We buy for a group of public hospitals, whose central warehouses move goods on castered carts. We invite designs for a low, tape-guided vehicle that drives under a cart, couples to it and tows it away.

1. We need 200 vehicles a year, at no more than 9,000 euros each.
2. Our carts stay as they are. Their undersides are 425 to 435 mm above the floor, and 500 mm is free between the castors. The catch underneath takes a 25 mm round pin, which must enter by 15 mm. Uncoupled, the vehicle passes below with 10 mm to spare.
3. It tows 500 to 1,000 kg on level floors at 35 m/min, in either direction without turning round, through curves of 600 mm radius.
4. It follows our magnetic tape, 30 to 50 mm wide, reads our 125 kHz floor tags and stops within 10 mm.
5. Without a cart it crosses ramps of up to 5 degrees.
6. It is at most 1,400 mm long, for our parking bays, and at most 220 kg, for our goods hoists.
7. It works five hours between battery changes, half of that time towing 500 kg. One person changes the batteries without lifting them.
8. One person can push a dead vehicle out of the lane.
9. People use the same aisles. It must stop for them in both directions, as EN ISO 3691-4 asks.
10. Drips from the goods must not reach the electrics. Sagging carts scrape the top; what they wear must be replaceable without repainting.
11. Our workshops will repair it for ten years. Wearing parts must be standard ones that several suppliers sell.
12. We expect a machine builder with its own fabrication and machining, and the usual outside foundries, moulders, finishers, spring makers, electronics assemblers and dealers in drives and controls.

# The design

**What a 1,000 kg cart asks of the wheels**

I take 3% for rolling resistance and 0.1 m/s² for starting. The cart then needs 294 + 100, about 400 N, and a 180 kg vehicle adds 70 N. On 150 mm wheels that is 470 / 2 × 0.075 = 17.6 N m each. At 35 m/min they turn at 74 rpm.

The tightest curve is harder. A pin 350 mm from the axle moves at 30 degrees to the vehicle, so the cart also pulls sideways. At steady speed the outer wheel gives 127 N for the forward part and 153 N against the turning moment over a 340 mm track. Its own rolling adds 27 N, which makes 307 N, or 23 N m.

**Driving both ways alike**

A single steered drive wheel at one end would need a slewing axis, and would track differently in reverse. Two wheels on one axle in the middle steer by their speed difference and behave the same both ways. Four swivel castors, 840 mm apart lengthwise, carry the rest.

**Keeping the wheels on a ramp**

With a fixed axle, the wheels would hang 420 × tan 2.5° = 18 mm above the floor at the foot of a 5 degree ramp. So the axle hangs on a sprung column that falls 20 and rises 22 mm, and rocks 3 degrees each way. The spring gives 16.5 N/mm × 45 mm, about 750 N. With the drive's own weight the wheels carry some 1,030 N, and at 0.6 friction they grip 620 N.

The same column serves a dead vehicle. A worm gearmotor turns an eccentric under the column's yoke and lifts the wheels by 20 mm. The load grows from 1,030 to 1,360 N as the spring shortens, while the cam's lever arm shrinks, so the torque peaks at about 22 N m before friction. Friction of 0.15 on the greased cam makes that 30, against 35 rated; the column's guides add a share that must be measured. Without power, a long key winds it. Pushing then takes about 50 N.

**Two gearmotors that don't fit in line**

A 200 W gearmotor with brake and encoder is 190 mm long. Two in line with their wheels make 470 mm, and 478 with side walls. That leaves 11 mm a side between the cart's castors, where 10 may go in tracking error. So one motor lies ahead of the axle and one behind it, facing opposite ways, and each drives its wheel through an 06B chain of 15 to 30 teeth. The vehicle is 450 mm wide, and 456 over the slide strips on its skirts. Each wheel gets 20 N m rated and 40 peak.

**A pin that may miss its catch**

The column fills the middle, so a tow pin stands at each end, 700 mm apart. An actuator that pushed the pin up would stall under a catch plate that it missed by a few millimetres. Here two springs pull the pin up, and a crank only presses it down. The springs still give 50 N at the top, against roughly 15 N of weight. The crank gives 10 N m / 33 mm = 300 N against their 108 N. If the pin misses, the crank turns on freely and the pin snaps in when the catch arrives. A polyurethane sleeve takes the blow.

Without power, a raised pin would keep the cart coupled. So the pin motor has a hexagon socket in its tail, like the lift motor's, and a key winds the crank round until the pin is down. The key goes in under the cart, through a plugged 10 mm hole in the cowl's side. The hole lies 8 mm off the motor's axis, to keep clear of the cowl's bend, so the key leans 5 degrees and needs a ball end.

The pin rises 60 mm, to 451 above the floor. I load it with 700 N, the wheels' grip and a jerk. At its tip, 72 mm above the upper bush, that bends the 25 mm shaft to 33 MPa.

**Batteries from the side**

Lithium cells would be lighter. The 220 kg limit leaves room for lead, and the price settles it: two sealed 12 V traction blocks of 21 kg each. Lifting them out at the top would mean removing deck and lid, and then lifting. Instead they ride in a side drawer on acetal runners, which slides on to a trolley. A catch stops it after 150 mm until a finger lifts it. The connector mates as the drawer closes. The batteries sit behind the axle and the controls ahead of it, with 11.7 kg of steel ballast to help the lighter end.

**Sheet metal for 200 a year**

Press tools or die-casting dies would have to be paid off over 200 vehicles a year, so the body is laser-cut and folded S235. Sides and floor are 4 mm, end cowls 3 mm. The top rails are 6 mm, to hold threads. Tabs 30 mm long locate the plates in slots with 0.2 mm of play, so welding needs little fixturing. The body is powder coated white.

The top is a separate 20 mm deck of phenolic laminate on eight M6 screws. It has no paint to lose, and a sagging cart meets it before the steel lids. Foam strips seal the lids' seams. A wiper and a V-ring seal each pin. The lids' outer edges and the panels lie steel on steel, where drips would creep in. They are bedded on a bead of sealing compound that stays soft, as a gasket under the lids would raise the deck.

Water running down the side could enter the vent slots. A bent 2 mm guard is welded behind them, 14 mm in and open at the top for the air, and lets the water out again at the slots' feet. It is on the inside, where no castor can catch it.

**Stopping for people**

Each end has a scanner above a contact bumper 55 mm deep. The bumper switches after 5 mm, and 32 remain before the scanner's guard is touched. With 1,000 kg in tow, grip and rolling resistance brake at about 0.8 m/s². From 9 m/min that is 14 mm, plus 15 for a tenth of a second's reaction: 29 of the 32. That is too tight, so the vehicle creeps below 6 m/min, which takes 6 + 10 = 16 mm. From 35 m/min braking alone takes 210 mm, so only the scanner's 600 mm field can protect anyone. A safety controller reads both motors' encoders, and allows the narrow field between cart castors only below 6 m/min.

**Leads that follow the drive**

Each gearmotor's four leads run as one bundle, with a free loop for the float, gripped by a gland at the motor. The far bundle passes the other motor's wheel in a steel duct. Power and signal trunks cross the bulkheads in shared rubber grommets, each cable in a place of its own.

**Building and repairing**

The body is welded and coated, then gets castors, sensors and bumpers. The drive is built on the bench and lifted in from below, located by two dowels. Slide strips, controls, the lift motor, both pin units, panels, drawer, lids and deck follow. For a new tyre, the vehicle is jacked up, a cover comes off and the wheel leaves through the side.

**Check against the tender**

- Price: not costed. Lead batteries and a body without dies serve it, but a full costing against the 9,000 euros must come before release.
- Carts: height and width met, with 410 mm, 15 below the lowest cart, and 22 mm a side. The pin's entry is to be tested: it reaches 16 mm into the highest cart, of which 1 is chamfer, so nothing is left over the 15 asked. The pin must be made longer; lowered, its tip lies 19 mm below the deck's top, which leaves room for that.
- Towing on the straight: the pull is met by calculation, 17.6 of 20 N m and 470 of 620 N of grip. The speed is missed, as the vehicle is held below 6 m/min until safety-rated scanners are fitted.
- 1,000 kg in a 600 mm curve: missed by calculation. The outer wheel needs 307 N and grips 309, while the cart's side pull uses some of that: with its 74 N a wheel, √(307² + 74²) = 316 N. It also runs above its rated torque for those seconds. With 500 kg the outer wheel needs only 171 of its 309 N, side pull included, and 12.5 of 20 N m. A stronger drive spring is needed, and ballast from the 40 kg still free to keep the castors down; both must be worked out with the lift motor's torque. The cart also turns about the pin in such a curve, and its castors, 22 mm from the vehicle's sides, may touch them. Four slide strips of 3 mm acetal take that rub on the skirts, from 42 to 138 mm above the floor; the wheel covers between them are bare. A trial with real carts must show that the castors meet the strips and that none jams.
- Tape, tags and 10 mm stopping: sensors are fitted; accuracy to be tested.
- Ramps: to be tested. The drive wheels follow, with 18 mm needed of 20 down and 22 up, but the bumper clears a ramp's foot by only about 1 mm. Castor wear takes that away, so the bumper and its carrier must be set higher.
- Length and mass: met, 1,250 of 1,400 mm and an estimated 180 of 220 kg.
- Five hours: to be tested. Taking 60 Ah × 24 V × 0.8 = 1,150 Wh and an average of 200 W, 125 for the motors at 60% efficiency and 75 for controls and brakes, gives 5.8 h.
- Battery change by one person: met by calculation, given a trolley of the right height, 161 mm. The loaded drawer weighs some 47 kg, and at 0.3 friction on the runners takes about 140 N to pull. The trolley isn't designed yet.
- Pushing a dead vehicle: met by calculation, with about 50 N. A coupled cart of 1,000 kg would make that about 350 N, so the pin is first wound down with the key.
- People: missed at full speed, and with a cart in tow at any speed. The scanners are plain obstacle scanners, not safety-rated. Safety laser scanners must replace them; what they add to the price and the nose has to be worked out. Until rated ones are fitted, the safety controller holds the vehicle below 6 m/min on every run, since people use the same aisles; so the 35 m/min asked is missed too. Even then the bumper, 450 mm wide, doesn't guard anyone in the way of a towed cart's castors, which stand 500 mm apart; the rated scanners' fields must cover them. The bumper's 16 mm of margin must be tested. The model below lacks the safety scanners, the stronger drive spring with its ballast, the longer pins, the higher bumpers and the key hole's plug; all of them hold up its release.
- Drips: to be tested. The lids' seams and outer edges, the panels and the pins are sealed, and a guard stands behind the vent slots. On the drawer's side, the lift's 10 mm key hole, the catch's 16 mm finger hole and the 1 mm gap round the drawer's front are open, so the test must wet that side too. The key hole leads into the control bay and needs a plug like the cowl's. Scraping: met by the removable deck.
- Standard wearing parts: missed in part. Bearings, chain, cam followers and seals are standard, but the deck, tow pins, lift cam with its pad, drawer runners and slide strips are our own parts. The drive wheel and its sprocket need a 54 mm bore, which narrows the choice of suppliers. Would the buyer accept these if we supply drawings for any machine shop to work from, and for firms that bond polyurethane to renew the tyres? Ten years of spares for the drives, scanners and controls aren't secured; we have to agree them with the makers.

design.py (build123d, millimetres) builds the pieces and their assembly, and ends with product, the parts list, where each made piece names the folder of its shop programs. Its other words: bodies: what moves as one, the first standing still; joins: how the copies of a body hold; joints: a tree, each at 0 in the pose drawn; stops: copies that meet at the end of a range; couples: gears, screws, belts and cables; followers: pushed along until they touch; rolls: how it runs on the floor; springs: their two ends; cables: drawn only; order: each copy with the way it comes from, and how far; show: about six seconds of the product at work; along: threaded on before the wire is fixed; pushed: stays until it is moved on; yearly: how many are made in a year; spec: the ratings, loads, sizes and flows of such a product; drives: what moves each axis. Part 1 of 5:

FILE: design.py
"""Two-way tunnel AGV: a tape-guided tug that drives under a cart and tows it by one of two rising pins."""

import math

from build123d import *


# ---------------------------------------------------------------- sizes
# The panel end is the front (-y). Both ends are built alike, the rear turned half round.
LENGTH, WIDTH, HEIGHT = 1250, 450, 410
COVER_T, SKIN_T, FRAME_T, RAIL_T, PLATE_T, BLOCK_T = 2, 3, 4, 6, 8, 12  # stock thicknesses
PITCH = {3: 0.5, 4: 0.7, 5: 0.8, 6: 1, 8: 1.25, 10: 1.5, 12: 1.75, 16: 2}
CLEAR = {3: 3.4, 4: 4.5, 5: 5.5, 6: 6.6, 8: 9, 10: 11, 12: 13.5}
CLINCH = {4: 5.4, 5: 6.4, 6: 8.7}  # holes for self-clinching nuts
LEAD_IN = 0.5

# Deck and lids
DECK_L, DECK_W, DECK_T, DECK_CUT_X, DECK_CUT_Y = 950, 440, 20, 80, 73
NOTCH_W, NOTCH_Y, NOTCH_ROOT_Y, DECK_R = 200, 238, 222, 5
DECK_SCREWS = [(sx * 210, y) for sx in (-1, 1) for y in (-370, -316)]
DECK_BORE_D, DECK_BORE_H = 12.5, 9.5
HATCH_SCREWS = [(sx * 203, y) for sx in (-1, 1) for y in (-387, -300)]  # under the deck
LID_SCREWS = [(sx * 203, -150) for sx in (-1, 1)]
HEAD_POCKET_D, HEAD_POCKET_H = 10, 3
SEAM_Y, SEAM_GAP, WELL_D = 273, 2, 106
LAP_FLAT, LAP_FLANGE, JOGGLE, JOGGLE_ANGLE = 26, 18, 3.5, 20  # a joggled strip under each seam
SEAM_SEAL = (20, 5)  # foam on it, squeezed by 30% under both lids
TOP = HEIGHT - DECK_T - COVER_T

# Welded body
HALF_W = WIDTH / 2
INNER_X = HALF_W - FRAME_T
CROWN_Y, NOSE_Y, LEDGE_Z = 480, 510, 145
FACET, COWL_R, RETURN = 55, 6, 25
LEAN = math.atan2(NOSE_Y - CROWN_Y, TOP - LEDGE_Z)
SKIRT_Z, ARCH = 35, [(35, 145), (80, 108), (98, 35)]  # the wheel comes off through the arch, with the axle rocked down
WHEEL_COVER, WHEEL_COVER_SCREWS = [(118, SKIRT_Z), (118, 70), (80, 143)], [(s * y, z) for s in (-1, 1) for y, z in ((108, 50), (70, 132))]  # behind the arch
SINK_D = 9.2  # for ISO 10642 M4
FLOOR_Z, LIFT_WALL_Y, MID_Y, END_Y = 158, -51, 44, 318  # floor's top, inner faces of the bulkheads
UNDER_Z = FLOOR_Z - FRAME_T
SHELF_Y, TAB_X, TAB_Y = 488, 75, 396  # castor shelf and the tabs that carry a pin unit
RAIL_L, RAIL_W = 790, 30
RAILS_APART = 2 * (INNER_X - RAIL_W)
TENON, TENON_PLAY = 30, 0.2  # tabs in slots locate the plates for welding, and are ground flush outside
FLOOR_TENONS, WALL_TENONS, RAIL_TENONS, CROSS_TENONS = (-260, 0, 260), (250, 350), (-250, 250), (-115, 115)  # y, z, y and x
WELL_X, WELL_W, WELL_L = 171, 66, 124  # wheel wells
CHAIN_WELL, TYRE_NOTCH = (18, 64), 7  # in the floor and the drawer's corner: chains and tyres stay clear at full rise and rock
GROMMET_HOLE, GROMMET_X, GROMMET_Z = 40, 196, 270
SENSOR_WAY = (76, 128)  # x and z of the floor sensors' cable hole
VENT_Y, VENT_Z, VENT_STEP, VENT_SLOT, VENTS = -183, 325, 14, (60, 5), 12
DRIP_GAP = 14  # between the vent side and the guard behind its slots
STRIP, STRIP_RAMP, STRIP_AT, STRIP_HOLES = (300, 96, 3), 8, (310, 90), (135, 64)  # on the skirts, for the castors of a cart that turns about the pin
STRIP_SCREWS = [(s * STRIP_AT[0] + i * STRIP_HOLES[0], STRIP_AT[1] + j * STRIP_HOLES[1] / 2) for s in (-1, 1) for i in (-1, 0, 1) for j in (-1, 1)]

# Panel: x across, y up the slope from the crown
WINDOW_W, WINDOW_H, WINDOW_Y, PANEL_GAP = 302, 144, -79, 2.5
PANEL_SCREWS = [(-142, WINDOW_Y), (142, WINDOW_Y), *[(x, y) for x in (-114, 114) for y in (-16, -143)]]
SCREEN_AT, SCREEN_W, SCREEN_H, DISPLAY_W, DISPLAY_H = (-33, -61), 148, 94, 96, 54
SCREEN_CUT, SCREEN_DEEP = (130, 78), 30
STOP_AT, KEY_AT, START_AT, HALT_AT = (90, -32), (90, -78), (70, -122), (110, -122)
MAIN_SWITCH_AT, CHARGE_AT = (0, -62), (-85, -76)  # rear panel
BUTTON_HOLE = 22.3  # IEC 60947-5-1 D22

# Nose: scanner, lamp, aerials, bumper
SCAN_W, SCAN_L, SCAN_H, SCAN_TOP = 68, 72, 47, 155
SCAN_PLATE_W, SCAN_PLATE_H = 146, 72
SCAN_PLATE_SCREWS = [(-65, 134), (65, 134)]
GUARD_SCREWS = [(x, z) for x in (-48, 48) for z in (116, 135)]
SCAN_SCREW_Y, SCAN_SCREW_Z = 15, (116, 143)
SCAN_LEAD_Z, LAMP_Z = 127, 88
AERIAL_AT, AERIAL_H = (206, 496), 108
AERIAL_WAY, AERIAL_HOLE = (195, -231), 10  # across and up the slope: each aerial's lead goes in through a corner facet
BUMPER, BUMPER_H, BUMPER_Z = 55, 30, 36  # the scanner's guard stands 37 behind its face: 5 to switch, 32 to stop in
CARRIER_W, CARRIER_Z, CARRIER_RIM, CARRIER_TOP = 416, 25, 48, 64
CARRIER_SCREWS, NOSE_SCREWS, BUMPER_LEAD = [(-145, 50), (145, 50)], [(x, 50) for x in (-97, -52, 97)], (52, 50)
BUMPER_SCREWS, KEY_HOLE = [(x, 39) for x in (-170, 0, 170)], 7
BUMPER_Y = LENGTH / 2 - BUMPER

# Castors
CASTOR_X, CASTOR_Y, CASTOR_H, CASTOR_D, CASTOR_TRAIL = 150, 420, 100, 75, 30
CASTOR_HOLES, WELD_NUT_HOLE = (61.5, 51.5), 10.5  # DIN 929 M8
CASTOR_SCREWS = [(sx * CASTOR_X + i * CASTOR_HOLES[0] / 2, -CASTOR_Y + j * CASTOR_HOLES[1] / 2) for sx in (-1, 1) for i in (-1, 1) for j in (-1, 1)]

# Drive wheels, along the axle from the tread's middle
WHEEL_D, WHEEL_W, TRACK, RIM_D, DISH_D = 150, 45, 340, 134, 118
AXLE_Z = WHEEL_D / 2
BEARING_BORE, BEARING_D, BEARING_W, BEARING_AT = 20, 47, 14, (-29, -1)  # 6204
BEARING_END = BEARING_AT[1] + BEARING_W
HUB_SEAT_D, AXLE_SEAT_D = BEARING_D - 0.02, BEARING_BORE - 0.01  # N7 for the rings that turn, g6 for those that stand
LIP_D, HUB_FACE, COLLAR_D, COLLAR_Z, SPIGOT_D = 41, 16, 80, -33, 54
WEB_Z, WEB_T = -13, 10  # the wheel's bolt flange
HUB_GROOVE_D, BORE_GROOVE_W = 49.5, 1.85  # DIN 472
HUB_PCD, HUB_HOLES = 66, 6
AXLE_D, AXLE_L, AXLE_THREAD, AXLE_WASHER_T, RELIEF_D, RELIEF_W = 28, 418, 16, 3, 13, 3
AXLE_SHOULDER = TRACK / 2 + BEARING_AT[0]
AXLE_SEAT_END = TRACK / 2 + BEARING_END - 0.5
RELIEF_Z = AXLE_SEAT_END + 1.5  # the land before it centres the washer
SPACER_D, SPACER_BORE, SPACER_L = 27, 20.2, BEARING_AT[1] - BEARING_AT[0] - BEARING_W

# Chain 06B-1 (ISO 606), 15 to 30 teeth
CHAIN_PITCH, ROLLER_D, TOOTH_W, LINKS, MOTOR_TEETH, WHEEL_TEETH = 9.525, 6.35, 5.3, 46, 15, 30
MOTOR_Y = 109.61  # the centre distance that 46 links give
CHAIN_X = TRACK / 2 + COLLAR_Z - TOOTH_W / 2

# Rocking drive frame
MOTOR_X, GEARHEAD, GEARHEAD_L, GEARHEAD_HOLES, MOTOR_L, MOTOR_SHAFT, TENSION = 100, 90, 78, 73.5, 190, 15, 6
JACK_AT, NUT_PLATE_D, NUT_PLATE_BORE, NUT_PLATE_ARM = (88, 58), 58, 38, 18  # a jack screw in each cheek moves a gearmotor and holds it against the chain's pull
PIVOT_Z, PIVOT_D, PIVOT_L, PIVOT_GROOVE_D, SHAFT_GROOVE_W, ROCK = 106, 16, 68, 15.2, 1.1, 3
BUSH_D, FLATS, CHEEK_TAB = 18, 42, 30
END_PLAY = 0.5  # beside each welded cheek
CHEEK_Y = FLATS / 2 + 1 + END_PLAY
RUN_FIT = 0.04
CHAIN_GUARD_ENDS, CHAIN_GUARD_HALF, CHAIN_GUARD_RISE = (-158, 52), 52, 35  # inside, from the axle
CHAIN_GUARD_SCREWS = [(-150, 0), (-110, -40), (-110, 40)]
TOOL_HOLE = 10  # holes in the skirts for a key

# Sprung column and its lift cam
FLOAT_DOWN, FLOAT_UP, LIFT = 20, 22, 20  # the wheels keep the floor at the foot and the crest of a 5 degree ramp
COLUMN_D, COLUMN_BORE, COLUMN_NECK, FLATS_TOP, SPRING_Z, COLUMN_TOP = 50, 42, 48, 126, 150, 344
COLUMN_FOOT = AXLE_Z + AXLE_D / 2 + 1.3  # its edge meets the axle after 3 degrees of rocking
SLEEVE_D, SLEEVE_BORE, SLEEVE_H, SLEEVE_PILOT, SLEEVE_PILOT_H, SLEEVE_LIP, SLEEVE_HOLES = 82, 55, 146, 57, 6, 52, (64, 28)
SLEEVE_FOOT_H, SLEEVE_NECK, SLEEVE_BUSH_L = 40, 62, 40  # the bushes span 145, and the floor lies 1.6 spans below their middle
BASE_L, BASE_W, BASE_HOLES, TOWER_L, TOWER_Y = 244, 100, (216, 56), 184, (-49.5, 42.5)
DOWEL_D, BASE_DOWELS = 6, [(-108, 0), (108, 0)]
POST_X, POST_D, POST_GUIDE_D, POST_HEAD_THREAD, POST_FOOT_THREAD = 72, 30, 16, (8, 50), (12, 20)  # each post takes 740 N when the wheels skid in a turn
YOKE_Z, PAD_T, PAD_HOLES = 323, 5, 58
POST_STEP_Z = YOKE_Z - 1 - FLOAT_DOWN
BRIDGE_Z, SPRING_SEAT_D, SPRING_SEAT_H = COLUMN_TOP + FLOAT_UP, 39, 2
# The spring gives 760 N, so that the wheels carry about half of the weight and the castors the rest.
# The bridge's screws are threaded to the head, and are still 23 in the posts when the spring is free.
DRIVE_SPRING = {"wire": 6, "outer": 38, "active_coils": 24, "free_length": 263, "fitted_length": BRIDGE_Z + SPRING_SEAT_H - SPRING_Z}
CAM_D, CAM_THROW, CAM_BORE, CAM_Y, KEY_W, CAM_KEYWAY = 70, 21, 14, LIFT_WALL_Y + 3, 5, 9.3  # keyway DIN 6885; cam and pad run in lithium EP grease with MoS2
CAM_Z = YOKE_Z - PAD_T + LIFT - CAM_THROW - CAM_D / 2
LIFT_SCREWS = [(x, z) for x in (-45, 45) for z in (-40, 66)]
LIFT_SWITCHES = [(-72, 328), (-72, 352)]
LIFT_Y, LIFT_CAN, LIFT_TAIL = LIFT_WALL_Y - RAIL_T, (37, 26), 147  # the motor's axis lies so far before its flange and above its shaft
LIFT_KEY_HOLE = (LIFT_Y - LIFT_CAN[0], CAM_Z + LIFT_CAN[1])  # a long hexagon key winds the wheels up without power

# Tow pin units, about the pin's axis
PIN_Y, PIN_D, PIN_STROKE, PIN_TOP = 350, 25, 60, 391
BOSS_D, FLANGE_D, FLANGE_T, FLANGE_HOLES = 74, 102, 5, 62
PIN_FRAME_Z, PIN_FRAME_W, PIN_WALL_Y, PIN_WALL_Z = 378, 210, -56, 144
PIN_FRAME_SCREWS = [(x, y) for x in (-92, 92) for y in (-30, 10)]
GUIDE_D, GUIDE_MOUTH, WELL_SEAL_D = 52, 25.6, 114
PIN_BUSH_D, PIN_BUSH_L, WIPER_D, WIPER_H = 40, 58, 35, 7  # two plain linear bushes of ISO 10285 size
BLOCK_Z, BLOCK_W, BLOCK_BOSS_D, BLOCK_FACE, BLOCK_WING = 155, 140, 41, -28, -48
PIN_L = PIN_TOP - BLOCK_Z - BLOCK_T  # above its shoulder
PIN_FOOT_D, PIN_FOOT_L, PIN_FOOT_THREAD, END_WASHER_T = 16, BLOCK_T - 1, (8, 20), 4  # an end screw draws the shoulder on to the block
# The pin snaps into a catch with up to 1.1 J: the buffer gives 2.5 and stops it with 1 kN. The follower and the slots' ends stay clear for OVERRUN.
BUFFER_D, BUFFER_L, OVERRUN = 35, 32, 6
STOP_PLATE, STOP_PLATE_BORE, STOP_PLATE_PCD, STOP_PLATE_THREAD = 50, 26, 46, (3, 8)
STOP_PLATE_Z = BLOCK_Z + BLOCK_T + PIN_STROKE + BUFFER_L
GUIDE_FOOT = STOP_PLATE_Z + FRAME_T
PIN_BUSH_Z = GUIDE_FOOT + 0.1  # the stop plate keeps the bushes in
SLOT_X, SLOT_W, SHOULDER_D, SHOULDER_L, LIMIT_X, ANCHOR_X, ANCHOR_Y = 50, 6, 5, 12, 63, 59, -28  # the block and its screws' heads run 4 clear of the wall
SLOT_Z = BLOCK_Z + BLOCK_T / 2
LIMITS = [(LIMIT_X, BLOCK_Z + 2), (LIMIT_X, BLOCK_Z + BLOCK_T + PIN_STROKE - 2)]  # each switch trips 2 before the end of the stroke
CRANK_R, CRANK_Y, CRANK_HUB_D, CRANK_ARM, CRANK_BORE = (PIN_STROKE + OVERRUN) / 2, -44, 30, 18, CAM_BORE
FOLLOWER_D, FOLLOWER_W, FOLLOWER_STUD, FOLLOWER_STUD_L = 16, 11, 6, 16  # KR 16
CRANK_Z = BLOCK_Z + BLOCK_T + FOLLOWER_D / 2 + CRANK_R
PIN_GEARCASE, PIN_GEARCASE_L, PIN_MOTOR_HOLES, PIN_MOTOR_PILOT, SHAFT_COLLAR = 80, 60, (64, 64), 32, 18
PIN_CAN, PIN_TAIL = (35, 15), 135  # the armature's axis lies so far behind the flange and above the shaft
PIN_KEY_HOLE = (PIN_WALL_Y - PIN_Y - PIN_CAN[0] + 8, CRANK_Z + PIN_CAN[1])  # clear of the cowl's bend: a ball-ended key leans 5 degrees to wind the pin down
POWER_SOCKET, POWER_PLUG_L = (6, 25), 55  # below the shaft and behind the flange: M12, T-coded, IEC 61076-2-111
PIN_SPRING = {"wire": 2, "outer": 26, "active_coils": 24, "free_length": 84, "fitted_length": 194}  # 54 N with the pin down, 25 N with it up
ANCHOR_REACH = 4  # from an anchor's seat to the wire of the hook
PIN_SPRING_Z = BLOCK_Z + BLOCK_T + ANCHOR_REACH

# Battery drawer: it slides out as far as its catch, and once that is lifted on to a trolley
BAY_Y, BAY_W = (MID_Y + FRAME_T + END_Y) / 2, END_Y - MID_Y - FRAME_T
DOOR_TOP, DOOR_X, DRAWER_BACK, DRAWER_H = TOP - RAIL_T, 222, -184, 70
NIB_L, NIB_ANGLE, NIB_W, NIB_Z = 25, 15, 24, (22, 52)  # bent tongues at the back lead the tray in from 6 too low or 6 aside
RUNNER_T, RUNNER_W, RUNNER_Y, RUNNER_X, RUNNER_L, RUNNER_STEP, RAMP_L, RAMP_ANGLE = 3, 20, (72, 294), 20, 390, 160, 25, 5
DRAWER_Z = FLOOR_Z + RUNNER_T
KEEP_Z, KEEP_H, KEEP_END = DRAWER_Z + DRAWER_H + 1, 12, 150  # guides over the drawer's walls
CATCH_AT, CATCH_ARM, CATCH_SWING, CATCH_PIN_D, CATCH_BUSH_D, CATCH_TRAVEL = (200, 231), 40, 15, 8, 8, 150
CATCH_PIN = Vector(-CATCH_ARM, 0).rotate(Axis.Z, CATCH_SWING / 2)
CATCH_PIN_X, CATCH_Y, CATCH_BUTTON, FINGER_HOLE = CATCH_AT[0] + CATCH_PIN.X, MID_Y - 0.5, (34, CATCH_AT[1] - 30), 16
BATTERY_L, BATTERY_W, BATTERY_H, POLE_H, BATTERY_X, BATTERY_GAP = 260, 168, 175, 6, 12, 2  # a low traction block, 6-EVF-60, each size within 2
BATTERY_Z = DRAWER_Z + COVER_T
BATTERY_POLE = (-55, 95)
STRAP_IN = BATTERY_W + BATTERY_GAP / 2 + 2
FOAM, FOAM_GAP = (30, 40, 20), 14  # foam under the strap, squeezed by 30%
STRAP_H, POLE_COVER_HOLES = BATTERY_H + FOAM_GAP + COVER_T, 220  # the poles' cover lies on the strap, and passes 25 under the door's rail
STRAP_STUDS = [(BATTERY_X + sx * (STRAP_IN + 14), BAY_Y + y) for sx in (-1, 1) for y in (-10, 10)]
PLUG_Y, PLUG_L, PLUG_H, PLUG_EARS, PLUG_POLES = 120, 24, 40, 52, 20
PLUG_FRAME_L, PLUG_NECK, PLUG_FLOAT = 16, 30, 2  # the plug floats in its frame, and two long pins guide it before the contacts meet
SOCKET_AT, PLUG_AT = (DRAWER_BACK + PLUG_L / 2, PLUG_Y), (DRAWER_BACK - 1 - PLUG_L / 2, PLUG_Y)  # the live half has the shrouded contacts
MAIN_FUSE_AT = (DRAWER_BACK + 12, 262)
LOCK_AT, HANDLE_Z, HANDLE_HOLES, HANDLE_WINDOW, HANDLE_GRIP, HANDLE_DEEP = (76, 335), 300, 124, (100, 32), 22, 32

# Floor sensors, ballast and controls
GUIDE_SENSOR_Y, TAG_READER_Y, HANGER_Z, HANGER_W = 294, 232, 43, 120
HANGER_SCREWS = [(-45, 130), (45, 130)]
GUIDE_SENSOR_HOLES, TAG_READER_HOLES = 90, 50
BALLAST_Y, BALLAST, BALLAST_HOLES = -223, (340, 110, 20), 240
CONTROL_Y, CONTROL_PLATE, CONTROL_HOLES, STANDOFF_H = -186, (344, 250), (150, 234), 15
CONTROL_Z = FLOOR_Z + STANDOFF_H + SKIN_T
DIN_Y, DIN_L, DIN_H, DIN_HOLES = -252, 380, 7.5, 300
DIN_MODULES = {"Converter": (40, [-166]), "Plus terminals": (20, [-135]), "Minus terminals": (20, [-114]), "Contactor": (36, [-85, -48]),
               "Safety controller": (68, [5]), "PLC": (124, [102]), "Radio": (24, [177])}  # width, x of each copy
DRIVER_X, DRIVER_Y, DRIVER_HOLES = 130, -132, 128
BOARD_Y, BOARD, BOARD_HOLES, BOARD_RISE = -145, (130, 100, 1.6), (120, 90), 8
BOARD_PLUGS = {"supply": (-44, -35), "commands": (20, -35), "brake supply": (-59, 8), "left brake": (-44, 43), "rear pin": (-22, 43), "lift": (0, 43), "front pin": (22, 43), "right brake": (44, 43)}
JUNCTION_AT, JUNCTION, JUNCTION_HOLES = (148, -407), (40, 134, 24), 146
FUSE_AT, FUSE_HOLES = (-155, -445), 70
SHELF_Z = CASTOR_H + FRAME_T

MOTOR_LEADS = {"phases": (8, -2.5, 0), "Hall sensors": (5, 4, 0), "brake": (4, 1.9, 4.1), "encoder": (4, 1.9, -4.1)}  # diameter, and place in the bundle
BUNDLE_D, BUNDLE_R = 13, 30
GLAND_D, GLAND_THREAD_L, GLAND_H, GLAND_BORE, GLANDS = 25, 10, 29, 18, [(s * GROMMET_X, -191) for s in (-1, 1)]  # M25 x 1.5, EN 62444
CLIP_D, CLIP_W, CLIP_T, CLIP_LINER, CLIP_EYE, CLIP_Y = 12, 12, 0.8, 1.5, 13.5, 106
CLIP_H = CLIP_D / 2 + CLIP_LINER + CLIP_T
RUN_X, RUN_Z = 209, UNDER_Z - CLIP_H
DUCT_X, DUCT_L, DUCT_W, DUCT_H, DUCT_TAB = 201, 194, 15, 17, 18  # inside; its wall stays 4 from the tyre when the axle rocks
CLIP_SCREWS = [(RUN_X - CLIP_EYE, s * CLIP_Y) for s in (-1, 1)]
DUCT_SCREWS = [(DUCT_X - 13, s * (DUCT_L - DUCT_TAB) / 2) for s in (-1, 1)]


# ---------------------------------------------------------------- modelling aids
UP = (Align.CENTER, Align.CENTER, Align.MIN)
DOWN = (Align.CENTER, Align.CENTER, Align.MAX)
X, Y, Z = Vector(1, 0, 0), Vector(0, 1, 0), Vector(0, 0, 1)


def facing(at, way, x_dir=None):
    """A place whose z axis points that way."""
    return Location(Plane(at, x_dir=x_dir or (Y if abs(Vector(way).X) > 0.9 else X), z_dir=way))


def grid(size, at=(0, 0)):
    return [(at[0] + i * size[0] / 2, at[1] + j * size[1] / 2) for i in (-1, 1) for j in (-1, 1)]


def pair(span, at=(0, 0), along=X):
    return [(at[0] + s * along.X * span / 2, at[1] + s * along.Y * span / 2) for s in (-1, 1)]


def both_ends(spots):
    return spots + [(-x, -y) for x, y in spots]


def mirrored(half):
    """An outline from its half at +x."""
    return half + [(-x, y) for x, y in reversed(half)]


def holes(d, spots):
    """Round holes in the open sketch."""
    with Locations(*spots):
        Circle(d / 2, mode=Mode.SUBTRACT)


def mortises(spots, along, thick):
    """Slots for tenons in the open sketch."""
    with Locations(*spots):
        Rectangle(TENON + TENON_PLAY, thick + TENON_PLAY, rotation=90 * along.Y, mode=Mode.SUBTRACT)


def tapped(d, depth):
    """Blind threads at the open locations, drilled three pitches deeper."""
    Cylinder(d / 2, depth, align=DOWN, mode=Mode.SUBTRACT)
    Cylinder((d - PITCH[d]) / 2, depth + 3 * PITCH[d], align=DOWN, mode=Mode.SUBTRACT)


def nearest(corners, *spots):
    return [corners.sort_by_distance(Vector(spot))[0] for spot in spots]


def bent_section(t, r, *line):
    """The section of a bent sheet with inner radius r; the metal lies to the left of the line."""
    line = [Vector(p) for p in line]
    lefts = [Z.cross(b - a).normalized() for a, b in zip(line, line[1:])]
    sides = list(zip([lefts[0], *lefts], [*lefts, lefts[-1]]))
    other = [p + (m + n) * (t / (1 + m.dot(n))) for p, (m, n) in zip(line, sides)]
    with BuildSketch() as section:
        with BuildLine():
            Polyline(*line, *reversed(other), close=True)
        make_face()
        for p, q, (m, n) in list(zip(line, other, sides))[1:-1]:
            outer, inner = (p, q) if m.cross(n).Z > 0 else (q, p)
            fillet(nearest(section.vertices(), outer), r + t)
            fillet(nearest(section.vertices(), inner), r)
    return section.sketch


def half_section(*outline):
    """Half the section of a round piece, as (diameter, z) corners, to revolve about z."""
    with BuildSketch(Plane.XZ) as section:
        with BuildLine():
            Polyline(*[(d / 2, z) for d, z in outline], close=True)
        make_face()
    return section.sketch


def slope_y(z, behind=0):
    """How far out the cowl's face lies at height z, or a plane that far behind it."""
    return CROWN_Y + (TOP - z) * math.tan(LEAN) - behind / math.cos(LEAN)


SLOPE = facing((0, -CROWN_Y, TOP), (0, -math.cos(LEAN), math.sin(LEAN)))
AERIAL_WAYS = [facing((s * AERIAL_WAY[0], AERIAL_WAY[1], HALF_W - FACET - AERIAL_WAY[0]), (s, 0, 1), Y) for s in (-1, 1)]  # on the cowl
PIN_KEY_WAY = SLOPE.inverse() * facing((-HALF_W, *PIN_KEY_HOLE), -X)  # likewise


# ---------------------------------------------------------------- welded body
def side_outline(toward):
    """x along the vehicle, y up; toward says on which side of the axle this side's chain runs."""
    end, seam = NOSE_Y - RETURN, FACET + RETURN
    screws = [CHAIN_GUARD_SCREWS[0], CHAIN_GUARD_SCREWS[2], (MOTOR_Y + GEARHEAD_HOLES / 2, GEARHEAD_HOLES / 2)]
    with BuildSketch() as side:
        Polygon(*mirrored([*ARCH, (end, SKIRT_Z), (end, LEDGE_Z), (slope_y(LEDGE_Z, seam), LEDGE_Z), (slope_y(TOP, seam), TOP)]), align=None)
        fillet(nearest(side.vertices(), *mirrored(ARCH)), 15)
        holes(TOOL_HOLE, [(-toward * x, AXLE_Z - FLOAT_DOWN + y) for x, y in screws])  # in line with the screws when the vehicle is jacked up
        holes(4, STRIP_SCREWS)
        mortises([(y, FLOOR_Z - FRAME_T / 2) for y in FLOOR_TENONS], X, FRAME_T)
        mortises([(y, TOP) for y in RAIL_TENONS], X, 2 * RAIL_T - TENON_PLAY)
        mortises([(y, z) for y in (-END_Y - FRAME_T / 2, MID_Y + FRAME_T / 2, END_Y + FRAME_T / 2) for z in WALL_TENONS], Y, FRAME_T)
        mortises([(LIFT_WALL_Y - RAIL_T / 2, z) for z in WALL_TENONS], Y, RAIL_T)
    return side.sketch


def make_door_side():
    with BuildPart() as side:
        with BuildSketch():
            add(side_outline(-1))
            with Locations((BAY_Y, FLOOR_Z)):  # way in for the battery drawer
                RectangleRounded(BAY_W, HEIGHT, 2, align=(Align.CENTER, Align.MIN), mode=Mode.SUBTRACT)
            holes(TOOL_HOLE, [LIFT_KEY_HOLE])
            holes(FINGER_HOLE, [CATCH_BUTTON])
        extrude(amount=FRAME_T)
        with Locations(*[(x, y, FRAME_T) for x, y in WHEEL_COVER_SCREWS]):
            CounterSinkHole(CLEAR[4] / 2, SINK_D / 2, counter_sink_angle=90)
    return side.part


def make_vent_side():
    with BuildPart() as side:
        with BuildSketch():
            add(side_outline(1))
            with Locations(*pair(2 * VENT_Y, (0, VENT_Z))), GridLocations(VENT_STEP, 0, VENTS, 1):
                SlotOverall(*VENT_SLOT, rotation=90, mode=Mode.SUBTRACT)
        extrude(amount=FRAME_T)
        with Locations(*[facing((x, y, 0), -Z) for x, y in WHEEL_COVER_SCREWS]):
            CounterSinkHole(CLEAR[4] / 2, SINK_D / 2, counter_sink_angle=90)
    return side.part


def make_wheel_cover():
    """Keeps fingers from wheel and chain; it drops out behind the skirt."""
    with BuildPart() as cover:
        with BuildSketch() as outline:
            Polygon(*mirrored(WHEEL_COVER), align=None)
            fillet(outline.vertices(), 4)
            holes(4, WHEEL_COVER_SCREWS)
            holes(TOOL_HOLE, [(MOTOR_Y - GEARHEAD_HOLES / 2, AXLE_Z - FLOAT_DOWN + GEARHEAD_HOLES / 2)])  # for the far gearmotor's screw
        extrude(amount=FRAME_T)
    return cover.part


def make_slide_strip():
    """Both ends are ramps, so that no castor catches on them."""
    length, wide, thick = STRIP
    with BuildPart() as strip:
        with BuildSketch(Plane.XZ):
            Polygon(*mirrored([(length / 2, 0), (length / 2, 0.5), (length / 2 - STRIP_RAMP, thick)]), align=None)
        extrude(amount=wide / 2, both=True)
        with Locations((0, 0, thick)), GridLocations(*STRIP_HOLES, 3, 2):
            CounterSinkHole(CLEAR[4] / 2, SINK_D / 2, counter_sink_angle=90)
    return strip.part


def make_drip_guard():
    """Turns water back out of the vent slots, and is open at the top for the air; the origin is on the side's inner face, at the slots' foot."""
    with BuildPart() as guard:
        extrude(Plane.XZ * bent_section(COVER_T, COVER_T, (DRIP_GAP, VENT_SLOT[0] + 6), (DRIP_GAP, DRIP_GAP + 2), (0, 2), (0, -12)), VENTS * VENT_STEP / 2, both=True)
    return guard.part


def make_floor():
    with BuildPart() as floor:
        with BuildSketch():
            Rectangle(2 * INNER_X, 2 * END_Y)
            with Locations(*[(0, y) for y in FLOOR_TENONS]):
                Rectangle(WIDTH, TENON)
            with Locations(*[(x, 0) for x in CROSS_TENONS]):
                Rectangle(TENON, 2 * (END_Y + FRAME_T))
            mortises([(x, MID_Y + FRAME_T / 2) for x in CROSS_TENONS], X, FRAME_T)
            mortises([(x, LIFT_WALL_Y - RAIL_T / 2) for x in CROSS_TENONS], X, RAIL_T)
            with Locations((0, sum(TOWER_Y) / 2)):
                RectangleRounded(TOWER_L, TOWER_Y[1] - TOWER_Y[0], 4, mode=Mode.SUBTRACT)
            with Locations(*pair(2 * WELL_X)):
                RectangleRounded(WELL_W, WELL_L, 8, mode=Mode.SUBTRACT)
            with Locations(*pair(2 * CHAIN_X)):
                RectangleRounded(*CHAIN_WELL, 4, mode=Mode.SUBTRACT)
            holes(GLAND_D + 0.4, GLANDS)
            holes(5, CLIP_SCREWS + DUCT_SCREWS)
            holes(CLEAR[8], grid(BASE_HOLES))
            holes(DOWEL_D + 0.2, BASE_DOWELS)
            holes(CLEAR[10], pair(BALLAST_HOLES, (0, BALLAST_Y)))
            holes(4, grid(CONTROL_HOLES, (0, CONTROL_Y)) + pair(PLUG_EARS, PLUG_AT, Y))
            holes(3, [(RUNNER_X + i * RUNNER_STEP, y) for i in (-1, 0, 1) for y in RUNNER_Y])
        extrude(amount=FRAME_T)
    return floor.part


def make_end_bulkhead():
    """One sheet gives the wall, the castor shelf below and the two tabs for the pin unit above."""
    tab_z = PIN_FRAME_Z - FRAME_T
    with BuildPart() as wall:
        extrude(Plane.YZ * bent_section(FRAME_T, FRAME_T, (END_Y - SHELF_Y, CASTOR_H), (0, CASTOR_H), (0, tab_z), (END_Y - TAB_Y, tab_z)), INNER_X, both=True)
        with BuildSketch(Plane.XZ):
            with Locations(*[(0, z) for z in WALL_TENONS]):
                Rectangle(WIDTH, TENON)
        extrude(amount=FRAME_T)
        with BuildSketch(Plane.XZ):
            with Locations((0, tab_z)):
                RectangleRounded(2 * TAB_X, 50, 5)
        extrude(amount=TAB_Y - END_Y, mode=Mode.SUBTRACT)
        with BuildSketch(Plane.XZ):
            for d, spots in ((GROMMET_HOLE, pair(2 * GROMMET_X, (0, GROMMET_Z))), (20, [SENSOR_WAY]), (4, HANGER_SCREWS)):
                with Locations(*spots):
                    Circle(d / 2)
            with Locations(*[(x, FLOOR_Z - FRAME_T / 2) for x in CROSS_TENONS]):
                Rectangle(TENON + TENON_PLAY, FRAME_T + TENON_PLAY)
        extrude(amount=FRAME_T, mode=Mode.SUBTRACT)
        for d, z, spots in ((WELD_NUT_HOLE, SHELF_Z, CASTOR_SCREWS), (4, SHELF_Z, pair(JUNCTION_HOLES, JUNCTION_AT, Y) + pair(FUSE_HOLES, FUSE_AT, Y)),
                            (CLINCH[6], tab_z, [(x, y - PIN_Y) for x, y in PIN_FRAME_SCREWS])):
            with Locations(*[(x, y + END_Y, z) for x, y in spots]):
                Hole(d / 2, FRAME_T)
    return wall.part


def mid_bulkhead_outline():
    with BuildSketch() as wall:
        with Locations((0, (FLOOR_Z + TOP - RAIL_T) / 2)):
            Rectangle(2 * INNER_X, TOP - RAIL_T - FLOOR_Z)
        with Locations(*[(0, z) for z in WALL_TENONS]):
            Rectangle(WIDTH, TENON)
        with Locations(*[(x, FLOOR_Z) for x in CROSS_TENONS]):
            Rectangle(TENON, 2 * FRAME_T)
        with Locations(*pair(2 * WELL_X, (0, FLOOR_Z))):  # room for the lifted wheels
            RectangleRounded(WELL_W, 24, 8, mode=Mode.SUBTRACT)
        holes(GROMMET_HOLE, [(-GROMMET_X, GROMMET_Z)])
    return wall.sketch


def make_motor_bulkhead():
    with BuildPart() as wall:
        with BuildSketch():
            add(mid_bulkhead_outline())
            holes(CAM_D + 6, [(0, CAM_Z - CAM_THROW)])  # the cam goes in on its motor
            holes(6, [(x, CAM_Z + z) for x, z in LIFT_SCREWS])
            holes(8, LIFT_SWITCHES)
            holes(TOOL_HOLE, [CATCH_AT])  # for a key to the catch's screw
        extrude(amount=RAIL_T)
    return wall.part


def make_lock_bulkhead():
    with BuildPart() as wall:
        with BuildSketch():
            add(mid_bulkhead_outline())
            with Locations((DOOR_X - 18.2, LOCK_AT[1])):  # keeper for the drawer's cam lock, with 1 of play
                SlotOverall(64, 6, rotation=90, mode=Mode.SUBTRACT)
            with Locations((CATCH_PIN_X - 0.2, CATCH_AT[1])):  # the catch's pin rests on this slot's foot, and the drawer's pull bears on its side
                RectangleRounded(CATCH_PIN_D + 0.8, CATCH_PIN_D - 2 * CATCH_PIN.Y, 2, mode=Mode.SUBTRACT)
            holes(5, [CATCH_AT])
        extrude(amount=FRAME_T)
    return wall.part


def make_drawer_guide():
    """Stands on the floor against the side and is welded on a bulkhead: the long arm keeps the drawer from tipping, and the short one stops it."""
    leg, low, high = DRAWER_BACK - NIB_L, DRAWER_Z + 7, DRAWER_Z + NIB_Z[0] - 3
    with BuildPart() as guide:
        with BuildSketch():
            Polygon((-INNER_X, FLOOR_Z), (leg, FLOOR_Z), (leg, low), (DRAWER_BACK, low), (DRAWER_BACK, high), (leg, high), (leg, KEEP_Z), (KEEP_END - 15, KEEP_Z), (KEEP_END, KEEP_Z + 4),
                    (KEEP_END, KEEP_Z + KEEP_H), (-INNER_X, KEEP_Z + KEEP_H), align=None)
        extrude(amount=FRAME_T)
    return guide.part


def rail_outline(*tenons):
    """+x is toward the side; each tenon is its y and its length."""
    middle = INNER_X - RAIL_W / 2
    with BuildSketch() as rail:
        Rectangle(RAIL_W, RAIL_L)
        for y, length in tenons:
            with Locations((RAIL_W / 2, y)):
                Rectangle(2 * FRAME_T, length)
        for d, spots in ((6, DECK_SCREWS), (4, HATCH_SCREWS + LID_SCREWS)):
            holes(d, [(x - middle, y) for x, y in both_ends(spots) if x > 0])
    return rail.sketch


def make_top_rail():
    with BuildPart() as rail:
        extrude(rail_outline(*[(y, TENON) for y in RAIL_TENONS]), RAIL_T)
    return rail.part


def make_door_rail():
    """The drawer's lintel."""
    with BuildPart() as rail:
        extrude(rail_outline((RAIL_TENONS[0], TENON), (BAY_Y, BAY_W - TENON_PLAY)), RAIL_T)
    return rail.part


def make_cowl():
    """The leaning end face with its two corner facets; z is out of the face, y up the slope."""
    level = Plane((0, 0, 0), x_dir=X, z_dir=(0, math.cos(LEAN), math.sin(LEAN)))
    with BuildPart(level) as storey:  # from the hatch down to the nose
        Box(LENGTH, LENGTH, TOP - LEDGE_Z - SKIN_T * math.sin(LEAN), align=DOWN)
    with BuildLine(Plane.XZ.offset(-40)) as plan:
        FilletPolyline(*mirrored([(HALF_W, -FACET - RETURN), (HALF_W, -FACET), (HALF_W - FACET, 0)]), radius=COWL_R + SKIN_T)
    skin = Shell([(Face.extrude(edge, (0, -300, 0)) & storey.part).face() for edge in plan.edges()])
    inward = -1 if skin.faces().sort_by(SortBy.AREA)[-1].normal_at().Z > 0 else 1
    with BuildPart() as cowl:
        add(Solid.thicken(skin, inward * SKIN_T))
        with BuildSketch():
            with Locations((0, WINDOW_Y)):
                RectangleRounded(WINDOW_W, WINDOW_H, 2)
        extrude(amount=-SKIN_T, mode=Mode.SUBTRACT)
        with Locations(*AERIAL_WAYS, PIN_KEY_WAY):  # passes an SMA plug, or the key to a pin motor
            Hole(AERIAL_HOLE / 2, 2 * SKIN_T)
    return cowl.part


def make_panel_seat():
    """Welded behind the cowl's window, so that the panel lies sunk."""
    with BuildPart() as seat:
        with BuildSketch() as frame:
            with Locations((0, WINDOW_Y - 2)):
                RectangleRounded(WINDOW_W + 14, WINDOW_H + 14, 3)
            with Locations((0, WINDOW_Y)):
                RectangleRounded(WINDOW_W - 14, WINDOW_H - 14, 3, mode=Mode.SUBTRACT)
            with Locations(*PANEL_SCREWS):
                Circle(5.5)
            holes(4, PANEL_SCREWS)
        extrude(amount=FRAME_T)
    return seat.part


def make_nose():
    with BuildPart() as nose:
        extrude(Plane.XY.offset(SKIRT_Z) * bent_section(SKIN_T, SKIN_T, (-HALF_W, RETURN), (-HALF_W, 0), (HALF_W, 0), (HALF_W, RETURN)), LEDGE_Z - SKIRT_Z, dir=Z)
        with BuildSketch(Plane.XZ):
            with Locations((0, (LAMP_Z + SCAN_LEAD_Z) / 2)):  # behind the scanner plate
                RectangleRounded(60, 60, 6)
            for d, spots in ((CLINCH[4], SCAN_PLATE_SCREWS), (CLINCH[5], GUARD_SCREWS), (CLEAR[8], CARRIER_SCREWS), (CLEAR[4], NOSE_SCREWS), (8.2, [BUMPER_LEAD])):
                with Locations(*spots):
                    Circle(d / 2)
        extrude(amount=-SKIN_T, mode=Mode.SUBTRACT)
    return nose.part


def make_ledge():
    """Closes a corner of the nose under the cowl's facet; the origin is under the aerial."""
    side, front = INNER_X - AERIAL_AT[0], AERIAL_AT[1] - NOSE_Y + SKIN_T
    with BuildPart() as ledge:
        with BuildSketch() as plate:
            Polygon((side - 64, front), (side, front), (side, front + 80), (side - 10, front + 80), (side - 64, front + 20), align=None)
            fillet(nearest(plate.vertices(), (side, front)), SKIN_T)
        extrude(amount=SKIN_T / 2, both=True)
    return ledge.part


# ---------------------------------------------------------------- lids, deck, panels and nose fittings
def make_hatch():
    """The origin is on the tow pin."""
    corners = mirrored([(HALF_W - FACET, PIN_Y - CROWN_Y), (HALF_W, PIN_Y - slope_y(TOP, FACET))])
    seam = PIN_Y - SEAM_Y - SEAM_GAP / 2
    with BuildPart() as hatch:
        with BuildSketch() as plate:
            Polygon(*corners[:2], (HALF_W, seam), (-HALF_W, seam), *corners[2:], align=None)
            fillet(nearest(plate.vertices(), *corners), COWL_R + SKIN_T)
            Circle(WELL_D / 2, mode=Mode.SUBTRACT)
            holes(CLEAR[6], [(x, y + PIN_Y) for x, y in DECK_SCREWS])
            holes(CLEAR[4], [(x, y + PIN_Y) for x, y in HATCH_SCREWS])
        extrude(amount=COVER_T)
    return hatch.part


def make_centre_lid():
    with BuildPart() as lid:
        with BuildSketch():
            RectangleRounded(WIDTH, 2 * SEAM_Y - SEAM_GAP, 1)
            holes(CLEAR[4], both_ends(LID_SCREWS))
        extrude(amount=COVER_T)
    return lid.part


def make_lap_strip():
    """Spot welded under an end of the centre lid, between the rails; the origin is under the seam, and the hatch lies at -y."""
    foot = LAP_FLAT / 2
    crest = foot + JOGGLE / math.tan(math.radians(JOGGLE_ANGLE))
    with BuildPart() as strip:
        extrude(Plane.YZ * bent_section(COVER_T, COVER_T, (crest + LAP_FLANGE, 0), (crest, 0), (foot, -JOGGLE), (-foot, -JOGGLE)), RAILS_APART / 2 - 1, both=True)
    return strip.part


def deck_outline():
    with BuildSketch() as deck:
        Polygon(*mirrored([(DECK_W / 2 - DECK_CUT_X, -DECK_L / 2), (DECK_W / 2, DECK_CUT_Y - DECK_L / 2), (DECK_W / 2, DECK_L / 2 - DECK_CUT_Y), (DECK_W / 2 - DECK_CUT_X, DECK_L / 2)]), align=None)
        for s in (-1, 1):
            with BuildLine():
                ThreePointArc((-NOTCH_W / 2, s * NOTCH_Y), (0, s * NOTCH_ROOT_Y), (NOTCH_W / 2, s * NOTCH_Y))
                Polyline((NOTCH_W / 2, s * NOTCH_Y), (NOTCH_W / 2, s * DECK_L), (-NOTCH_W / 2, s * DECK_L), (-NOTCH_W / 2, s * NOTCH_Y))
            make_face(mode=Mode.SUBTRACT)
        fillet(deck.vertices().filter_by(lambda v: abs(v.Y) > NOTCH_Y + 1), DECK_R)
        fillet(deck.vertices().filter_by(lambda v: abs(v.Y) < NOTCH_Y + 1), DECK_R + 2)  # the router's radius
    return deck.sketch


def make_deck():
    with BuildPart() as deck:
        extrude(deck_outline(), DECK_T, dir=Z)
        with Locations(*[(x, y, DECK_T) for x, y in both_ends(DECK_SCREWS)]):
            CounterBoreHole(CLEAR[6] / 2, DECK_BORE_D / 2, DECK_BORE_H)
        with Locations(*both_ends(HATCH_SCREWS + LID_SCREWS)):  # room for the lids' screw heads
            Cylinder(HEAD_POCKET_D / 2, HEAD_POCKET_H, align=UP, mode=Mode.SUBTRACT)
    return deck.part


def panel_outline():
    with BuildSketch() as panel:
        with Locations((0, WINDOW_Y)):
            RectangleRounded(WINDOW_W - 2 * PANEL_GAP, WINDOW_H - 2 * PANEL_GAP, 1)
        holes(CLEAR[4], PANEL_SCREWS)
        holes(BUTTON_HOLE, [STOP_AT, KEY_AT, START_AT, HALT_AT])
    return panel.sketch


def make_front_panel():
    with BuildPart() as panel:
        with BuildSketch():
            add(panel_outline())
            with Locations(SCREEN_AT):
                RectangleRounded(*SCREEN_CUT, 1, mode=Mode.SUBTRACT)
        extrude(amount=COVER_T)
    return panel.part


def make_rear_panel():
    with BuildPart() as panel:
        with BuildSketch():
            add(panel_outline())
            holes(BUTTON_HOLE, [MAIN_SWITCH_AT, CHARGE_AT])
        extrude(amount=COVER_T)
    return panel.part


def make_scanner_plate():
    with BuildPart() as plate:
        with BuildSketch():
            with Locations((0, LEDGE_Z - 1 - SCAN_PLATE_H / 2)):
                RectangleRounded(SCAN_PLATE_W, SCAN_PLATE_H, 2)
            holes(CLEAR[4], SCAN_PLATE_SCREWS)
            holes(CLEAR[5], GUARD_SCREWS)
            holes(12.2, [(0, LAMP_Z), (0, SCAN_LEAD_Z)])
        extrude(amount=COVER_T)
    return plate.part


def make_scanner_guard():
    """A hat section round the scanner; the origin is at its top, on the scanner plate."""
    out, deep, foot = SCAN_W / 2 + COVER_T, SCAN_L + COVER_T + 2, 57
    with BuildPart() as guard:
        extrude(bent_section(COVER_T, COVER_T, (-foot, -COVER_T), (-out, -COVER_T), (-out, -deep), (out, -deep), (out, -COVER_T), (foot, -COVER_T)), SCAN_H, dir=-Z)
        Box(2 * foot, 10, 2 * (SCAN_TOP - LEDGE_Z + 2), mode=Mode.SUBTRACT)  # the feet end under the crease
        with BuildSketch(Plane.XZ.offset(deep)):
            for z, size in ((-13, (54, 14)), (-33, (48, 9))):
                with Locations((0, z)):
                    RectangleRounded(*size, 3)
        extrude(amount=-COVER_T, mode=Mode.SUBTRACT)
        with BuildSketch(Plane.XZ):
            with Locations(*[(x, z - SCAN_TOP) for x, z in GUARD_SCREWS]):
                Circle(CLEAR[5] / 2)
        extrude(amount=COVER_T, mode=Mode.SUBTRACT)
        with BuildSketch(Plane.YZ):
            with Locations((-46, -13)):  # side windows
                RectangleRounded(38, 14, 3)
            with Locations(*[(-SCAN_SCREW_Y, z - SCAN_TOP) for z in SCAN_SCREW_Z]):
                Circle(CLEAR[3] / 2)
        extrude(amount=out, both=True, mode=Mode.SUBTRACT)
    return guard.part


def make_bumper_carrier():
    """A tray: one flange behind the nose, one behind the bumper, and a cheek at each side."""
    front, half, relief = NOSE_Y - SKIN_T - BUMPER_Y + FRAME_T, CARRIER_W / 2 - FRAME_T, FRAME_T
    with BuildPart() as carrier:
        extrude(Plane.YZ * bent_section(FRAME_T, FRAME_T, (0, CARRIER_TOP), (0, CARRIER_Z), (front, CARRIER_Z), (front, CARRIER_RIM)), half - relief, both=True)
        extrude(Plane.XZ.offset(relief) * bent_section(FRAME_T, FRAME_T, *mirrored([(half, CARRIER_RIM), (half, CARRIER_Z)])), -front - 2 * relief, dir=-Y)
        with BuildSketch(Plane.XZ):
            for d, spots in ((CLEAR[8], CARRIER_SCREWS), (4, NOSE_SCREWS), (KEY_HOLE, BUMPER_SCREWS)):
                with Locations(*spots):
                    Circle(d / 2)
            with Locations((BUMPER_LEAD[0], CARRIER_TOP)):
                RectangleRounded(18, 44, 4)
        extrude(amount=-FRAME_T, mode=Mode.SUBTRACT)
        with BuildSketch(Plane.XZ.offset(-front)):
            with Locations(*BUMPER_SCREWS):
                Circle(CLEAR[6] / 2)
        extrude(amount=FRAME_T, mode=Mode.SUBTRACT)
    return carrier.part


# ---------------------------------------------------------------- drive
def make_motor_plate():
    """x along the vehicle from the axle, y up; slots let the gearmotor tension its chain."""
    high, low, end = GEARHEAD / 2 + 5, 36, -MOTOR_Y - GEARHEAD / 2 - 8
    with BuildPart() as plate:
        with BuildSketch() as outline:
            Polygon((end, -high), (42, -high), (42, low), (-42, low), (-60, high), (end, high), align=None)
            fillet(outline.vertices(), 6)
            Circle(AXLE_D / 2 + 0.1, mode=Mode.SUBTRACT)
            with Locations(*pair(2 * CHEEK_Y + PLATE_T)):
                Rectangle(PLATE_T + 0.2, CHEEK_TAB + 0.2, mode=Mode.SUBTRACT)
            with Locations((-MOTOR_Y, 0)):
                SlotCenterToCenter(TENSION, 34.4, mode=Mode.SUBTRACT)
                with GridLocations(GEARHEAD_HOLES, GEARHEAD_HOLES, 2, 2):
                    SlotCenterToCenter(TENSION, CLEAR[8], mode=Mode.SUBTRACT)
            holes(4, CHAIN_GUARD_SCREWS)
        extrude(amount=PLATE_T)
    return plate.part


def make_nut_plate():
    """Takes the gearmotor's four screws, which go in from behind and so lie clear of the chain."""
    corners = grid((GEARHEAD_HOLES, GEARHEAD_HOLES))
    with BuildPart() as plate:
        with BuildSketch():
            Circle(NUT_PLATE_D / 2)
            for corner in corners[:2]:
                SlotCenterPoint((0, 0), corner, NUT_PLATE_ARM)
            holes(NUT_PLATE_BORE, [(0, 0)])
            holes(8, corners)
        extrude(amount=PLATE_T)
    return plate.part


def make_chain_guard():
    """A tray between the chain and the wheel, pushed up round the hub's collar."""
    (back, front), half, rim, relief = CHAIN_GUARD_ENDS, CHAIN_GUARD_HALF, 2 - CHAIN_GUARD_RISE, 2 * COVER_T
    with BuildPart() as guard:
        extrude(Plane.XZ * bent_section(COVER_T, COVER_T, (back, rim), (back, 0), (front, 0), (front, rim)), half - relief, both=True)
        extrude(Plane.YZ.offset(back + relief) * bent_section(COVER_T, COVER_T, (-half, rim), (-half, 0), (0, 0)), front - back - 2 * relief, dir=X)
        with BuildSketch():
            SlotCenterPoint((0, half), (0, 0), COLLAR_D + 4)
            with Locations(*CHAIN_GUARD_SCREWS):
                Circle(CLEAR[4] / 2)
        extrude(amount=COVER_T, mode=Mode.SUBTRACT)
    return guard.part


def make_lead_duct():
    """A wall and a bottom between the far gearmotor's leads and the tyre, on two tabs; the origin is on the wall's inner face, under the floor."""
    tab, relief = DUCT_X - DUCT_SCREWS[0][0] + 8, COVER_T
    with BuildPart() as duct:
        extrude(Plane.XZ * bent_section(COVER_T, COVER_T, (DUCT_W, -DUCT_H), (0, -DUCT_H), (0, 0), (-tab, 0)), DUCT_L / 2, both=True)
        Box(2 * tab, DUCT_L - 2 * DUCT_TAB, 2 * COVER_T + 1, align=DOWN, mode=Mode.SUBTRACT)
        Box(COVER_T, DUCT_L - 2 * (DUCT_TAB + relief), DUCT_H / 2, align=(Align.MAX, Align.CENTER, Align.MAX))
        with Locations(*[(x - DUCT_X, y) for x, y in DUCT_SCREWS]):
            Hole(CLEAR[5] / 2, COVER_T)
    return duct.part


def make_cheek():
    rise, tab = PIVOT_Z - AXLE_Z, CHEEK_TAB / 2
    with BuildPart() as cheek:
        with BuildSketch():
            Polygon(*mirrored([(MOTOR_X, -26), (MOTOR_X, -tab), (MOTOR_X + PLATE_T, -tab), (MOTOR_X + PLATE_T, tab), (MOTOR_X, tab), (MOTOR_X, 26), (24, rise + 16)]), align=None)
            holes(PIVOT_D, [(0, rise)])
            holes(8, [(JACK_AT[0], JACK_AT[1] - AXLE_Z)])
        extrude(amount=PLATE_T / 2, both=True)
    return cheek.part


AXLE_END = [(AXLE_THREAD - 3, AXLE_L / 2), (AXLE_THREAD, AXLE_L / 2 - 1.5), (AXLE_THREAD, AXLE_SEAT_END), (BEARING_BORE - 1, AXLE_SEAT_END), (AXLE_SEAT_D, AXLE_SEAT_END - LEAD_IN),
            (AXLE_SEAT_D, AXLE_SHOULDER), (AXLE_D - 1, AXLE_SHOULDER), (AXLE_D, AXLE_SHOULDER - LEAD_IN)]


def make_axle():
    with BuildPart() as axle:
        revolve(half_section((0, AXLE_L / 2), *AXLE_END, (AXLE_D, 0), (0, 0)), Axis.Z)
        revolve(half_section((RELIEF_D, RELIEF_Z), (AXLE_D, RELIEF_Z), (AXLE_D, RELIEF_Z + RELIEF_W), (RELIEF_D, RELIEF_Z + RELIEF_W)), Axis.Z, mode=Mode.SUBTRACT)
        mirror(about=Plane.XY)
    return axle.part


HUB_END = COLLAR_Z - TOOTH_W

HUB_INNER = [(SPIGOT_D - 1, HUB_END), (SPIGOT_D, HUB_END + LEAD_IN), (SPIGOT_D, COLLAR_Z), (COLLAR_D - 1, COLLAR_Z), (COLLAR_D, COLLAR_Z + LEAD_IN)]  # the sprocket's seat
HUB_OUTER = [(SPIGOT_D - 2, HUB_FACE), (SPIGOT_D, HUB_FACE - 1), (SPIGOT_D, WEB_Z), (COLLAR_D - 1, WEB_Z), (COLLAR_D, WEB_Z - LEAD_IN)]  # the wheel's
HUB_BORE = [(BEARING_D + 1, HUB_END), (HUB_SEAT_D, HUB_END + LEAD_IN), (HUB_SEAT_D, BEARING_END), (LIP_D, BEARING_END), (LIP_D, HUB_FACE)]
HUB_SPOTS = [p.position for p in PolarLocations(HUB_PCD / 2, HUB_HOLES, 30)]


def make_wheel_hub():
    """Sprocket and wheel are screwed to its collar, one from each side."""
    with BuildPart() as hub:
        revolve(half_section(*HUB_INNER, *reversed(HUB_OUTER), *reversed(HUB_BORE)), Axis.Z)
        with Locations((0, 0, BEARING_AT[0])):
            Cylinder(HUB_GROOVE_D / 2, BORE_GROOVE_W, align=DOWN, mode=Mode.SUBTRACT)
        with Locations(*HUB_SPOTS):
            Hole(3)
    return hub.part


def make_bearing_spacer():
    with BuildPart() as spacer:
        Cylinder(SPACER_D / 2, SPACER_L, align=UP)
        Hole(SPACER_BORE / 2)
        chamfer(spacer.edges().filter_by(GeomType.CIRCLE), LEAD_IN)
    return spacer.part


PIVOT_GROOVE_Z = CHEEK_Y + PLATE_T + END_PLAY


def make_pivot_pin():
    with BuildPart() as pin:
        Cylinder((PIVOT_D - RUN_FIT) / 2, PIVOT_L)
        chamfer(pin.edges().filter_by(GeomType.CIRCLE), LEAD_IN)
        for s in (-1, 1):  # DIN 471 grooves
            near, far = s * PIVOT_GROOVE_Z, s * (PIVOT_GROOVE_Z + SHAFT_GROOVE_W)
            revolve(half_section((PIVOT_GROOVE_D, near), (PIVOT_D, near), (PIVOT_D, far), (PIVOT_GROOVE_D, far)), Axis.Z, mode=Mode.SUBTRACT)
    return pin.part


COLUMN_OUTSIDE = [(COLUMN_NECK - 1, COLUMN_TOP), (COLUMN_NECK, COLUMN_TOP - LEAD_IN), (COLUMN_NECK, YOKE_Z), (COLUMN_D - RUN_FIT, YOKE_Z), (COLUMN_D - RUN_FIT, COLUMN_FOOT + LEAD_IN), (COLUMN_D - RUN_FIT - 1, COLUMN_FOOT)]


def make_column():
    with BuildPart() as column:
        revolve(half_section(*COLUMN_OUTSIDE, (0, COLUMN_FOOT), (0, SPRING_Z), (COLUMN_BORE, SPRING_Z), (COLUMN_BORE, COLUMN_TOP - LEAD_IN), (COLUMN_BORE + 1, COLUMN_TOP)), Axis.Z)
        with Locations(*[(0, y, FLATS_TOP) for _, y in pair(FLATS + 10, along=Y)]):
            Box(COLUMN_D, 10, FLATS_TOP, align=DOWN, mode=Mode.SUBTRACT)
        with Locations(facing((0, 0, PIVOT_Z), Y)):
            Hole(BUSH_D / 2)
    return column.part


def make_yoke():
    with BuildPart() as yoke:
        with BuildSketch() as outline:
            Polygon(*mirrored([(POST_X + 18, CAM_Y), (POST_X + 18, 18), (20, 36)]), align=None)
            fillet(outline.vertices(), 8)
            Circle(COLUMN_NECK / 2 + 0.1, mode=Mode.SUBTRACT)
            holes(BUSH_D, pair(2 * POST_X))
            holes(CLEAR[4], pair(PAD_HOLES, (0, CAM_Y + BLOCK_T / 2)))
        extrude(amount=BLOCK_T)
    return yoke.part


def make_wear_pad():
    with BuildPart() as pad:
        with BuildSketch():
            RectangleRounded(PAD_HOLES + 14, BLOCK_T, 2)
            holes(4, pair(PAD_HOLES))
        extrude(amount=PAD_T)
    return pad.part


SLEEVE_FOOT = [(SLEEVE_PILOT - 1, -SLEEVE_PILOT_H), (SLEEVE_PILOT, LEAD_IN - SLEEVE_PILOT_H), (SLEEVE_PILOT, 0), (SLEEVE_D - 1, 0), (SLEEVE_D, LEAD_IN)]
SLEEVE_HEAD = [(SLEEVE_NECK - 1, SLEEVE_H), (SLEEVE_NECK, SLEEVE_H - LEAD_IN), (SLEEVE_NECK, SLEEVE_FOOT_H + (SLEEVE_D - SLEEVE_NECK) / 2), (SLEEVE_D, SLEEVE_FOOT_H)]
SLEEVE_INSIDE = [(SLEEVE_BORE + 2, SLEEVE_H), (SLEEVE_BORE, SLEEVE_H - 1), (SLEEVE_BORE, 0), (SLEEVE_LIP, 0), (SLEEVE_LIP, -SLEEVE_PILOT_H)]


def make_sleeve():
    with BuildPart() as sleeve:
        revolve(half_section(*SLEEVE_FOOT, *reversed(SLEEVE_HEAD), *SLEEVE_INSIDE), Axis.Z)
        with Locations(facing((0, 0, 0), -Z)), GridLocations(*SLEEVE_HOLES, 2, 2):
            tapped(6, 12)
    return sleeve.part


def make_column_base():
    with BuildPart() as base:
        with BuildSketch():
            RectangleRounded(BASE_L, BASE_W, 8)
            Circle(SLEEVE_PILOT / 2 + 0.15, mode=Mode.SUBTRACT)
            holes(CLEAR[6], grid(SLEEVE_HOLES))
            holes(CLEAR[12], pair(2 * POST_X))  # wide, so that the posts line up with the yoke before they are tightened
            holes(8, grid(BASE_HOLES))
            holes(DOWEL_D, BASE_DOWELS)
        extrude(amount=PLATE_T)
    return base.part


POST_L, POST_STEP = BRIDGE_Z - UNDER_Z, POST_STEP_Z - UNDER_Z
POST_HEAD = [(POST_GUIDE_D - RUN_FIT - 2, POST_L), (POST_GUIDE_D - RUN_FIT, POST_L - 1), (POST_GUIDE_D - RUN_FIT, POST_STEP), (POST_D - 1, POST_STEP), (POST_D, POST_STEP - LEAD_IN)]


def make_post():
    with BuildPart() as post:
        revolve(half_section((0, POST_L), *POST_HEAD, (POST_D, LEAD_IN), (POST_D - 1, 0), (0, 0)), Axis.Z)
        with Locations((0, 0, POST_L)):
            tapped(*POST_HEAD_THREAD)
        with Locations(facing((0, 0, 0), -Z)):
            tapped(*POST_FOOT_THREAD)
    return post.part
